Subject: Covered 96-well plates for our cell culture labs

Hello,

Our labs grow adherent cells in small samples, incubate them for days and read them from below. We need a single-use, clear, flat-bottomed 96-well microplate with a loose lid, 5 million sets a year.

It has to run in our existing robots, so the ANSI/SLAS sizes are fixed: footprint 127.76 x 85.48 mm, plate height 14.35 mm, an unbroken flange 6.10 mm high with a ledge of at least 1.27 mm, and 8 x 12 wells at 9.00 mm, with A1 14.38 mm from the left edge and 11.24 mm from the back. Our reader's heater block, 111 x 75 mm, comes up inside the flange to the well floors. On a bench, those floors must stay at least 1 mm clear.

We work with 200 µL a well, but washers overfill, so each well must hold 340 µL. We need a flat, clear window of at least 5.5 mm. A spill or a drip from the lid must not reach the next well.

Air must reach the cells while dust stays out. The lid should fit only one way round, drop on from 1 mm off centre in any direction, and lift off with less than 0.3 N. Grippers squeeze the plate's long sides with up to 26 N and must be able to hold it without touching the lid. People handle it in wet gloves.

Filled, lidded sets are stacked ten high. A robot may set one down 0.8 mm off the lid below. An empty set should weigh no more than 70 g.

The sets see 4 to 45 °C, 25 kGy of gamma in the pack and an outside wipe with 70% ethanol. They are never autoclaved.

A plastics moulder will make them. Its tools open in one straight line, and its nozzles have no shut-off pins, so each piece comes out with a stub to remove.

Regards,
Laboratory supplies

The designer's answer:

**What the standards leave open**

The outside of the plate, its height and the well centres are given. I can choose the bores, the walls, the underside and the whole lid.

The stack sets the main vertical load. The empty set weighs 0.60 N and its liquid 96 x 0.2 mL = 19 g, or 0.19 N. The bottom set carries nine others: 9 x 0.79 = 7.1 N. The gripper's 26 N acts sideways on the flange.

**Fitting 340 µL into a 9 mm pitch**

Two tube walls and a gap, each about 0.7 mm, take 2.1 mm of the pitch and leave a 6.9 mm mouth. In height, 14.35 mm is shared between a bore of 10.9 mm, a floor of 1.15 mm and 2.30 mm of clearance below. With 1° of draft the bore is 6.5 mm wide at the floor, so it holds about 385 µL. A 0.2 mm radius at its foot leaves a flat window of 6.1 mm.

**What goes between the wells**

Solid plastic between the wells would be simple to cut in steel, but it loses on mass. The 77 spaces are about 24 mm² each and 9.9 mm deep: 77 x 24 x 9.9 = 18 cm³, or 19 g. Filling them would bring the set to about 81 g against a limit of 70.

Coring them from below would save that mass but leave a flat deck between the wells, where a spill runs to the next rim. I core them from above. Each space becomes a pocket that catches spills, and one common floor closes pockets and wells. Well rims stand 1 mm above the ledge around them. Short webs, 0.7 mm thick at the top and 0.9 mm at the floor, join neighbouring tubes.

**Carrying a squeeze into the well block**

The upper wall is 1.2 mm thick and stands apart from the outer wells, with a channel open downward between them. Ten ribs, three on each long side and two on each short side, tie it to the block. A 26 N squeeze at mid-height of the flange acts 5.5 mm below the middle of a rib's inner end. If one rib takes it alone, that end sees 26 / (0.74 x 7.2) + 26 x 5.5 / (0.74 x 7.2² / 6) = 27 MPa, a little over half of what polystyrene bears. The ribs' lower edges rise inward, so they meet the block above the optical floors and stay out of the heater's way.

Below each rib a lug continues into the flange. The lugs leave 119.8 x 77.5 mm free between them, enough for the 111 x 75 mm block.

Each long side of the flange has a band of upright grooves, 0.25 mm deep, for wet gloves. They start 0.5 mm above the bottom edge, which stays unbroken, and run along the tool's opening direction.

**A lid that breathes but stays put**

A snap lid would hold better, but the lid's own weight is 0.18 N, which leaves only 0.12 N for any latch. A gasket would stop the air. So the lid simply lies on the plate.

Its skirt has 0.48 mm of play a side. Tightening it all round would narrow the air path, so eight slim ribs do the centring and bring the play to 0.31 mm where they stand. Stand-offs 0.8 mm high rest on the plate's rim and keep it open to air. Air rises inside the skirt, crosses the rim and enters the wells, while dust would have to climb the same path.

Under the panel, a ring 0.5 mm high surrounds each well position and holds condensate over its own well. The rings clear the well rims by 0.3 mm.

Bevels at 30° from upright on the rim and in the lid's mouth catch the lid from 1.28 mm off centre. One corner is cut on both pieces. Turned end for end, the lid's cut corner lands on a square corner of the plate and cannot go down. Seated, the skirt overlaps the wall by 7.0 mm and ends 1.25 mm above the flange, so a gripper can take the plate alone.

**Stacking without aiming**

A flat lid would let a stack creep sideways. I put a 1 mm ridge round the top, which enters the next plate's flange. With upright sides it would catch only from 0.39 mm off centre across the width. With a 30° outer flank it catches from 0.97 mm.

The flange then stands on the shoulder outside the ridge, and the ten lugs stand on its 0.5 mm crest. The lugs back up the shoulder, which gives only 0.54 mm of land at each end while the plate can shift 0.53 mm lengthwise. On an open plate, the lugs rest on the rim, which has a small pad inside it at each rib to widen the land. The floors then stay 1.3 mm above the wells beneath.

If the lugs alone carry the stack, they see 7.1 / (10 x 0.6 x 0.5) = 2.4 MPa. The stand-offs cross the rim in eight places: 7.1 / (8 x 0.62 x 0.72) = 2.0 MPa. Between stand-offs the skirt works as a beam. With half the load in the middle of one long side, 3.55 x 117 / 4 = 104 N·mm on 1.2 x 9² / 6 = 16 mm³ gives 6.4 MPa. All are low for polystyrene.

Sag is less comfortable. At a stiffness of about 3200 MPa the same beam gives 3.55 x 117³ / (48 x 3200 x 73) = 0.5 mm, more than the 0.3 mm under the rings. The panel's help and creep are both left out. Unless a fuller working brings it below 0.3 mm, the lid needs a further stand-off midway along each long side.

**Material**

Both pieces are clear medical polystyrene. Polypropylene is too cloudy for reading through the floor. Polycarbonate would stand an autoclave, which nobody here needs. Polystyrene is stiff and clear, stands the gamma dose and is far from softening at 45 °C. Cells do not hold well on its bare surface, so the open wells get an oxygen plasma treatment.

**Two straight-pull mouldings**

At 5 million sets a year both pieces are injection moulded. The plate's outside narrows upward and its bores and pockets narrow downward, so one tool half forms them all. The other half forms the channel and the underside. The lid's rings, stand-offs and centring ribs all release downward. Shrinkage of about 0.5% is 0.64 mm over the length, so the steel is cut larger to suit.

Each piece is fed at its centre. The plate's gate lies under the middle pocket, 1.8 mm clear of the nearest windows. The lid's is in the top, between four rings. Each sits in a conical dimple, 3 mm wide on the plate and 2 mm on the lid, with a dome behind it to keep the wall even. A drill jig removes the stub into the dimple, from the dry side.

There are no bought parts.

**From press to pack**

Mould both pieces and cool them flat. Spot off the gates and draw away the chips. Inspect, then treat the open wells with plasma. Stand the plate on its flange, lower the lid with cut corners matched, wrap and irradiate. Plasma and gamma are done outside the moulding shop.

**Check against the request**

- Footprint, height and well positions: met at nominal size; moulded tolerances to be tested. A lid pushed fully aside overhangs the long edge by 0.07 mm.
- Flange: met, 6.10 mm high, with at least 1.48 mm of flat ledge against 1.27.
- Heater access and bench clearance: met; floors 2.30 mm up against 1.
- Capacity and window: met, 385 µL against 340 and 6.1 mm against 5.5.
- Spills and drips kept apart: provided for by pockets and rings; to be tested.
- Air in, dust out: path provided; gas exchange, evaporation and dust entry to be tested.
- Lid one way round, caught from 1 mm: met, 1.28 mm.
- Lid lift under 0.3 N: met dry, 0.18 N; to be tested with condensate on the rim.
- Plate held without the lid: met, 1.25 mm gap, for gripper fingers that end below the skirt.
- 26 N squeeze: met at a rib by the working, about 27 MPa; midway between ribs, 18 mm from each, to be tested.
- Wet-glove grip: to be tested.
- Ten-high stack: low stresses by the workings above; the lid's sag is open, to be worked out with creep and then tested over days at 45 °C. Set-down from 0.8 mm: met, 0.97 mm.
- Mass: met, 62 g.
- Temperature: met by the material, which softens near 90 °C against the 45 °C asked. Gamma, ethanol wipe and cell attachment: to be tested on moulded sets.
- Volume and tooling: straight pull met; output to be tested.

Besides the lid's sag, three weak spots stay open. Where a rib runs in between two wells, the plastic is about 2.4 mm thick and may sink or slow the cycle. The edges of the pocket cores are only 0.7 to 0.8 mm wide, so that steel is delicate. And spotting off the gates adds an operation to every piece, with chips that must be kept out of the wells. Before release, a filling and cooling study must settle the first two, and a count of chips left in the wells the third.

design.py (build123d, millimetres) builds the pieces and their assembly, and ends with product, the parts list, where each made piece names the folder of its shop programs. Its other words: bodies: what moves as one, the first standing still; joints: a tree, each at 0 in the pose drawn; after: joints that move first; loose: taken away before the rest moves; stops: copies that meet at the end of a range; order: each copy with the way it comes from, and how far; show: about six seconds of the product at work; carries: the load of its use; yearly: how many are made in a year; spec: the ratings, loads, sizes and flows of such a product; turn: leaves its place by turning.

FILE: design.py
"""96-well flat-bottom microplate with a loose lid: two clear polystyrene mouldings."""
from math import acos, asin, cos, degrees, radians, sin, sqrt, tan

from build123d import *


WALL = 1.2
DRAFT = 1  # walls and bores
FINE_DRAFT = 0.5  # well tubes, pockets, ribs and the outside of the lid
RIM_DRAFT = 3  # inside of the rim and its pads
DETAIL_DRAFT = 10  # the lid's rings, stand-offs and ridge
INSIDE_R, EDGE_R = 0.6, 0.3
LEAD_ANGLE = 30  # from upright: every lead-in is steep enough to slide under a piece's own weight
LEAD_H = 0.6  # on the plate's rim and again in the lid's mouth
LEAD_W = LEAD_H * tan(radians(LEAD_ANGLE))
DIMPLE_ANGLE = 118  # each gate ends in a conical dimple, with a dome behind it to keep the wall even

# Flange: ANSI/SLAS 1 footprint, ANSI/SLAS 3 medium height
BASE_L, BASE_W, BASE_R = 127.76, 85.48, 3.18
FLANGE_H = 6.1
SHOULDER_Z = FLANGE_H - WALL

# Upper wall, which the lid goes over: ANSI/SLAS 2 height
HEIGHT = 14.35
BODY_L, BODY_W, BODY_R = 123.7, 81.7, 1.2
KEY = 6.4  # cut corner at A1
RIM_H = 1  # the wall and the wells stand this far above the ledge
LEDGE_Z = HEIGHT - RIM_H
CHANNEL_Z = LEDGE_Z - WALL

# Wells: ANSI/SLAS 4, A1 at 14.38 and 11.24 from the left and back edges
COLUMNS, ROWS, PITCH = 12, 8, 9
FIELD_L, FIELD_W = (COLUMNS - 1) * PITCH, (ROWS - 1) * PITCH
WELL_D, BORE_D = 8.3, 6.9
WELL_DEPTH, WELL_FOOT_R = 10.9, 0.2  # 385 microlitres to the brim
FLOOR = 1.15  # optical floor, which also closes the pockets
FLOOR_Z = HEIGHT - WELL_DEPTH
UNDERSIDE_Z = FLOOR_Z - FLOOR
WEB, WEB_FOOT = 0.7, 0.9  # webs between neighbouring wells, as thin as the tubes, at the ledge and at the floor
PLATE_DIMPLE_D = 3  # under the middle pocket, clear of the four windows round it

# Ribs from the wall to the wells, with rim pads above and stacking lugs below
RIB = 0.8
RIB_ROOT_R = 0.3  # where a rib runs in between two wells
RIB_X, RIB_Y = 4 * PITCH, 3 * PITCH
PAD_L, PAD_W = 2.4, 0.8
LUG_L = 3.4  # spans the ridge of a lid below, or the rim of an open plate
NEST = 1  # height of the lugs above the bench and of the lid's ridge, so lugs and flange bear together

# Grip bands on the long sides of the flange
SERRATIONS, SERRATION_PITCH, SERRATION_DEPTH = 62, 0.75, 0.25  # in each half of a band
GRIP_GAP, GRIP_Z = 4.8, 0.5

# Lid: SBS lid, 0.9 over the upper wall
LID_L, LID_W, LID_R, LID_KEY = 127, 85, 1.6, 7.3
LID_H, LID_EDGE_R = 9, 0.2
CEILING_Z = LID_H - WALL
RIDGE_INSET = 1.35  # its root goes into the smallest ANSI/SLAS 1 flange, and into another lid
RIDGE_W = 0.5  # flat crest, on which the next plate's lugs stand
RING_D, RING_W, RING_H = 9.7, 0.7, 0.5
STANDOFF_H = 0.8  # keeps the rings 0.3 above the wells and the rim open to gas
STANDOFF_Z = CEILING_Z - STANDOFF_H
STANDOFF_W, STANDOFF_L, STANDOFF_R = 0.9, 4, 3
KEY_STANDOFF = 10.8  # from the uncut corner to the two straight stand-offs
GUIDE_R, GUIDE_TIP_R, GUIDE_SINK = 0.5, 0.1, 0.15  # centring ribs, which rise out of the skirt without a step
LID_DIMPLE_D = 2  # gate dot
SEAT_Z = HEIGHT - STANDOFF_Z  # edge of the skirt when the lid is on

LID_X, LID_Y, LID_TURN = 38.2, 54.7, 27.8
LID_LEAN = degrees(asin(HEIGHT / (LID_W - WALL + LEAD_W)))
LID_LEANING = Pos(LID_X, LID_Y, LID_W / 2 * sin(radians(LID_LEAN))) * Rot(Z=-LID_TURN) * Rot(X=-LID_LEAN)

LIFT = 15
half_lean, half_turn = radians(LID_LEAN / 2), radians(LID_TURN / 2)
SWING = 2 * degrees(acos(cos(half_lean) * cos(half_turn)))
SWING_AXIS = Vector(tan(half_lean), -tan(half_lean) * tan(half_turn), tan(half_turn)).normalized()
shift = (Pos(Z=SEAT_Z) * LID_LEANING.inverse()).position
SEATED = shift.dot(SWING_AXIS) / SWING_AXIS.Z
chord = shift - Vector(0, 0, SEATED)
SWING_CENTRE = (chord + SWING_AXIS.cross(chord) / tan(radians(SWING / 2))) / 2

STANDING = (Align.CENTER, Align.CENTER, Align.MIN)
HANGING = (Align.CENTER, Align.CENTER, Align.MAX)


def lean(height, angle=DRAFT):
    """How far a drafted wall moves in over that height."""
    return height * tan(radians(angle))


def extrude_down(top, bottom, taper, mode=Mode.ADD):
    """Extrudes the last sketch between two heights, narrowing downward."""
    prism = extrude(amount=top - bottom, taper=taper, mode=Mode.PRIVATE)
    return mirror(prism, Plane.XY.offset(top / 2), mode=mode)


def web_radius(tube_d, web):
    """Radius of the hollow sides of a web that blends into two neighbouring tubes."""
    return (PITCH ** 2 + web ** 2 - tube_d ** 2) / (4 * (tube_d - web))


def dimple_depth(d):
    """Depth of a gate's dimple, and height of its dome."""
    return d / 2 / tan(radians(DIMPLE_ANGLE / 2))


def keyed(length, width, key, radius, inset=0):
    """A rectangle with its A1 corner cut off, drawn inset all round."""
    with BuildSketch() as outline:
        Rectangle(length - 2 * inset, width - 2 * inset)
        chamfer(outline.vertices().group_by(Axis.X)[0].sort_by(Axis.Y)[-1], key - inset * (2 - sqrt(2)))
        fillet(outline.vertices(), radius)
    return outline.sketch


def on_walls(length, width, xs, ys):
    """Places on the long sides at xs and the short sides at ys, each with its y axis pointing inward."""
    return Locations(*[Location((x, -side * width / 2), 90 - 90 * side) for x in xs for side in (1, -1)],
                     *[Location((side * length / 2, y), 90 * side) for y in ys for side in (1, -1)])


def make_plate():
    at_ribs = (-RIB_X, 0, RIB_X), (-RIB_Y, RIB_Y)
    scallop_r = web_radius(WELL_D, WEB)

    with BuildPart() as bore:
        Cone(BORE_D / 2 - lean(WELL_DEPTH), BORE_D / 2, WELL_DEPTH, align=HANGING)
        fillet(bore.edges().sort_by(Axis.Z)[0], WELL_FOOT_R)

    # Outline of the well block, scalloped round the outer wells
    with BuildSketch() as block:
        Rectangle(FIELD_L, FIELD_W)
        with GridLocations(PITCH, PITCH, COLUMNS, ROWS):
            Circle(WELL_D / 2 + scallop_r)
        offset(amount=-scallop_r)

    # The ribs blend into the block, and their lower edges rise toward it, so that they join it above the optical floors
    with BuildPart() as ribs:
        with BuildSketch():
            add(block.sketch)
            offset(amount=RIB_ROOT_R)
            with GridLocations(RIB_X, 0, 3, 1):
                Rectangle(RIB + 2 * RIB_ROOT_R, BODY_W - WALL)
            with GridLocations(0, 2 * RIB_Y, 1, 2):
                Rectangle(BODY_L - WALL, RIB + 2 * RIB_ROOT_R)
            offset(amount=-RIB_ROOT_R)
        extrude_down(CHANNEL_Z, UNDERSIDE_Z, FINE_DRAFT)
        with BuildSketch(Plane.XY.offset(UNDERSIDE_Z)):
            Rectangle(BODY_L - 2 * WALL, BODY_W - 2 * WALL)
        with BuildSketch(Plane.XY.offset(SHOULDER_Z)):
            Rectangle(FIELD_L, FIELD_W)
        loft(ruled=True, mode=Mode.SUBTRACT)

    with BuildPart() as plate:
        # Flange, and upper wall with a lead-in for the lid
        with BuildSketch():
            RectangleRounded(BASE_L, BASE_W, BASE_R)
        extrude(amount=FLANGE_H, taper=DRAFT)
        fillet(plate.edges().group_by(Axis.Z)[-1], EDGE_R)
        with BuildSketch(Plane.XY.offset(FLANGE_H)):
            add(keyed(BODY_L, BODY_W, KEY, BODY_R))
        extrude(amount=HEIGHT - LEAD_H - FLANGE_H, taper=DRAFT)
        extrude(plate.faces().sort_by(Axis.Z)[-1], amount=LEAD_H, taper=LEAD_ANGLE)

        # Hollow underside
        with BuildSketch():
            RectangleRounded(BASE_L - 2 * WALL, BASE_W - 2 * WALL, BASE_R - WALL)
        extrude(amount=SHOULDER_Z, taper=DRAFT, mode=Mode.SUBTRACT)
        fillet(plate.edges(Select.LAST).group_by(Axis.Z)[-1], EDGE_R)
        with BuildSketch(Plane.XY.offset(SHOULDER_Z)):
            add(keyed(BODY_L, BODY_W, KEY, INSIDE_R, WALL))
        extrude(amount=CHANNEL_Z - SHOULDER_Z, taper=DRAFT, mode=Mode.SUBTRACT)
        fillet(plate.edges(Select.LAST).group_by(Axis.Z)[-1], EDGE_R)

        # Recessed ledge, with a pad inside the rim at each rib
        with BuildSketch():
            add(keyed(BODY_L, BODY_W, KEY, INSIDE_R, WALL))
            with on_walls(BODY_L - 2 * WALL, BODY_W - 2 * WALL, *at_ribs):
                RectangleRounded(PAD_L, 2 * PAD_W, EDGE_R, mode=Mode.SUBTRACT)
        extrude_down(HEIGHT, LEDGE_Z, RIM_DRAFT, Mode.SUBTRACT)

        # Grip serrations; the far band matches the near one
        grooves = [side * (GRIP_GAP / 2 + (i + 0.5) * SERRATION_PITCH) for i in range(SERRATIONS) for side in (1, -1)]
        with BuildSketch(Plane.XY.offset(GRIP_Z)):
            with Locations([(x, lean(GRIP_Z) - BASE_W / 2) for x in grooves]):
                RegularPolygon(SERRATION_DEPTH, 4)
        band = extrude(amount=FLANGE_H, dir=(0, lean(1), 1), mode=Mode.PRIVATE)
        with PolarLocations(0, 2):
            add(band, mode=Mode.SUBTRACT)

        # Well block and ribs
        with BuildSketch():
            add(block.sketch)
        extrude_down(CHANNEL_Z, UNDERSIDE_Z, FINE_DRAFT)
        add(ribs.part)

        # Stacking lugs, which carry the ribs on into the flange
        with BuildSketch():
            with on_walls(BASE_L - WALL, BASE_W - WALL, *at_ribs):
                Rectangle(RIB - 2 * lean(CHANNEL_Z - SHOULDER_Z, FINE_DRAFT), LUG_L, align=(Align.CENTER, Align.MIN))
        extrude_down(SHOULDER_Z, NEST, FINE_DRAFT)

        # Pockets between the wells, open upward
        for z, web in ((LEDGE_Z, WEB), (FLOOR_Z, WEB_FOOT)):
            tube_d = WELL_D + 2 * lean(LEDGE_Z - z, FINE_DRAFT)
            with BuildSketch(Plane.XY.offset(z)):
                Rectangle(PITCH, PITCH)
                with GridLocations(PITCH, PITCH, 2, 2):
                    Circle(tube_d / 2 + web_radius(tube_d, web), mode=Mode.SUBTRACT)
                offset(amount=web_radius(tube_d, web))
        pocket = loft(ruled=True, mode=Mode.PRIVATE)
        with GridLocations(PITCH, PITCH, COLUMNS - 1, ROWS - 1):
            add(pocket, mode=Mode.SUBTRACT)

        # Raised rims and bores
        with Locations((0, 0, HEIGHT)), GridLocations(PITCH, PITCH, COLUMNS, ROWS):
            Cone(WELL_D / 2, WELL_D / 2 - lean(RIM_H), RIM_H, align=HANGING)
            add(bore.part, mode=Mode.SUBTRACT)

        # Gate dimple and dome
        for z, mode in ((UNDERSIDE_Z, Mode.SUBTRACT), (FLOOR_Z, Mode.ADD)):
            with Locations((0, 0, z)):
                Cone(PLATE_DIMPLE_D / 2, 0, dimple_depth(PLATE_DIMPLE_D), align=STANDING, mode=mode)
    return plate.part


def make_lid():
    inside_x, inside_y = LID_L / 2 - WALL, LID_W / 2 - WALL
    key_x, key_y = KEY_STANDOFF - LID_L / 2, LID_W / 2 - KEY_STANDOFF
    square_corners = ((1, 1), (1, -1), (-1, -1))
    span = 2 * STANDOFF_L

    with BuildPart() as bow:
        with BuildSketch(Plane.XY.offset(CEILING_Z)):
            RectangleRounded(span + STANDOFF_W, span + STANDOFF_W, STANDOFF_R)
            RectangleRounded(span - STANDOFF_W, span - STANDOFF_W, STANDOFF_R - STANDOFF_W, mode=Mode.SUBTRACT)
            with Locations((WALL / 2, WALL / 2)):
                Rectangle(span, span, align=Align.MAX, mode=Mode.INTERSECT)
        extrude(amount=-STANDOFF_H)
        draft(bow.faces().sort_by(Axis.Z)[1:-1], Plane.XY.offset(CEILING_Z), -DETAIL_DRAFT)

    with BuildPart() as lid:
        # Panel, and skirt with a lead-in at its mouth
        with BuildSketch():
            add(keyed(LID_L, LID_W, LID_KEY, LID_R))
        extrude(amount=LID_H, taper=FINE_DRAFT)
        fillet(lid.edges().group_by(Axis.Z)[-1], LID_EDGE_R)
        extrude(keyed(LID_L, LID_W, LID_KEY, INSIDE_R + LEAD_W, WALL - LEAD_W), amount=LEAD_H, taper=LEAD_ANGLE, mode=Mode.SUBTRACT)
        with BuildSketch(Plane.XY.offset(LEAD_H)):
            add(keyed(LID_L, LID_W, LID_KEY, INSIDE_R, WALL))
        extrude(amount=CEILING_Z - LEAD_H, taper=DRAFT, mode=Mode.SUBTRACT)
        fillet(lid.edges(Select.LAST).group_by(Axis.Z)[-1], EDGE_R)

        # Stacking ridge: its whole outer flank is the lead-in
        with BuildSketch(Plane.XY.offset(LID_H)):
            add(keyed(LID_L, LID_W, LID_KEY, BASE_R - WALL, RIDGE_INSET))
        extrude(amount=NEST, taper=LEAD_ANGLE)
        with BuildSketch():
            add(keyed(LID_L, LID_W, LID_KEY, BASE_R - WALL, RIDGE_INSET))
            offset(amount=-lean(NEST, LEAD_ANGLE) - RIDGE_W)
        extrude_down(LID_H + NEST, LID_H, DETAIL_DRAFT, Mode.SUBTRACT)

        # Condensation rings
        outer, inner, flank = RING_D / 2, RING_D / 2 - RING_W, lean(RING_H, DETAIL_DRAFT)
        with Locations((0, 0, CEILING_Z)), GridLocations(PITCH, PITCH, COLUMNS, ROWS):
            Cone(outer - flank, outer, RING_H, align=HANGING)
            Cone(inner + flank, inner, RING_H, align=HANGING, mode=Mode.SUBTRACT)

        # Stand-offs, which rest on the plate's rim: a bow across each square corner, two straight ribs at the cut one
        with Locations([Location((i * inside_x, j * inside_y), -90 * k) for k, (i, j) in enumerate(square_corners)]):
            add(bow.part)
        with BuildSketch():
            with Locations(Location((key_x, inside_y), 90), (-inside_x, key_y)):
                SlotOverall(span, STANDOFF_W)
            Rectangle(LID_L - WALL, LID_W - WALL, mode=Mode.INTERSECT)
        extrude_down(CEILING_Z, STANDOFF_Z, DETAIL_DRAFT)

        # Centring ribs, down the skirt from the ends of the stand-offs
        x, y = inside_x + GUIDE_SINK, inside_y + GUIDE_SINK
        on_long = [(i * (inside_x - STANDOFF_L), j * y) for i, j in square_corners] + [(key_x, y)]
        on_short = [(i * x, j * (inside_y - STANDOFF_L)) for i, j in square_corners] + [(-x, key_y)]
        with Locations((0, 0, CEILING_Z)), Locations(on_long + on_short):
            Cone(GUIDE_TIP_R, GUIDE_R, CEILING_Z - LEAD_H, align=HANGING)

        # Gate dimple and dome
        for z, mode in ((LID_H, Mode.SUBTRACT), (CEILING_Z, Mode.ADD)):
            with Locations((0, 0, z)):
                Cone(0, LID_DIMPLE_D / 2, dimple_depth(LID_DIMPLE_D), align=HANGING, mode=mode)
    return lid.part


if __name__ == "__main__":
    assembly = Compound(children=[
        Location((0, 0, 0)) * make_plate(),  # Plate-1
        LID_LEANING * make_lid(),  # Lid-1
    ])

PLATE_N, LID_N = 0.42, 0.18  # weights
PLATE_GRIP = [RIB_X / 2, -BASE_W / 2, FLANGE_H / 2]
LID_GRIP = list((LID_LEANING * Pos(0, -LID_W / 2, LID_H / 2)).position)

product = {
    "name": "96-well microplate with loose lid",
    "yearly": 5000000,
    # The wells are plasma treated and the packed set is gamma sterilised, both outside the shop
    "pieces": {
        "Plate": {"folder": "plate", "material": "PS medical", "finish": "clear"},
        "Lid": {"folder": "lid", "material": "PS medical", "finish": "clear"},
    },
    "bodies": {"plate": ["Plate-1"], "lid": ["Lid-1"]},
    "joints": [{"name": "lid", "type": "turn-slide", "on": "plate", "moves": "lid", "loose": True,
                "at": list(SWING_CENTRE), "axis": [0, 0, 1], "about": list(SWING_AXIS),
                "range": {"slide": [SEATED, LIFT], "turn": [0, SWING]}, "after": {"lid.slide": LIFT, "lid.turn": SWING}}],
    "stops": [{"joint": "lid.slide", "at": SEATED, "between": ["Lid-1", "Plate-1"]}],
    "carries": [{"on": ["Plate-1"], "newtons": 8}],
    "order": [{"put": ["Plate-1"]}, {"put": ["Lid-1"], "from": [0, 0, 1], "travel": LIFT}],
    "show": [
        {"move": {"lid.slide": LIFT}, "seconds": 0.8},
        {"move": {"lid.turn": SWING}, "seconds": 1.1},
        {"move": {"lid.slide": SEATED}, "seconds": 1.4},
        {"move": {"lid.slide": LIFT}, "seconds": 1.2},
        {"move": {"lid.turn": 0}, "seconds": 1},
        {"move": {"lid.slide": 0}, "seconds": 0.7},
    ],
    "spec": {
        "mates": [["Plate-1", "SBS plate"], ["Plate-1", "SBS top"], ["Plate-1", "wells 96"], ["Lid-1", "SBS lid"]],
        # The lid meets only condensate, and the ethanol is a 70% wipe of the outside
        "wetted": ["Plate-1", "Lid-1"], "meets": ["water", "ethanol"], "range_c": [-20, 60], "grams": 62,
        "loads": [{"on": "Plate-1", "newtons": 26, "way": [0, 1, 0], "at": PLATE_GRIP}],  # a gripper's hardest squeeze
        "acts": [
            {"act": "plate grip", "mate": "gripper", "grip": "Plate-1", "at": PLATE_GRIP,
             "curve": [[0, 0], [0.1, 10]], "source": "usual squeeze, 5 to 15 N"},
            {"act": "lift", "mate": "bench", "grip": "Plate-1", "at": PLATE_GRIP,
             "curve": [[0, PLATE_N + LID_N], [LIFT, PLATE_N + LID_N]], "source": "worked, empty and with the lid on"},
            {"act": "plate in nest", "mate": "SBS nest", "grip": "Plate-1", "at": PLATE_GRIP, "by": ["the nest's spring clip"],
             "curve": [[0, 0], [2, 4], [FLANGE_H, 2]], "source": "usual for a sprung nest, 1 to 25 N"},
            {"act": "plate lid off", "joint": "lid.slide", "from": SEATED, "to": LIFT, "grip": "Lid-1", "at": LID_GRIP,
             "hold": "Plate-1", "curve": [[SEATED, LID_N], [LIFT, LID_N]], "source": "worked"},
            {"act": "carry lid aside", "joint": "lid.turn", "from": SWING, "to": 0, "grip": "Lid-1", "at": LID_GRIP,
             "hold": "Plate-1", "curve": [[SWING, -0.01], [0, -0.01]], "source": "worked"},
            {"act": "tip into well", "mate": "tip 200", "hold": "Plate-1", "at": [-FIELD_L / 2, FIELD_W / 2, HEIGHT],
             "curve": [[0, 0], [WELL_DEPTH - 0.3, 0]], "source": "the tip stops 0.3 above the floor"},
            {"act": "plate lid on", "joint": "lid.slide", "from": LIFT, "to": SEATED, "grip": "Lid-1", "at": LID_GRIP,
             "hold": "Plate-1", "curve": [[LIFT, -LID_N], [SEATED, -LID_N]], "source": "worked"},
            {"act": "stack on a lidded plate", "mate": "SBS lid", "grip": "Plate-1", "at": PLATE_GRIP,
             "curve": [[0, -PLATE_N - LID_N], [NEST, -PLATE_N - LID_N]], "source": "worked, the flange slides down the ridge"},
        ],
    },
}
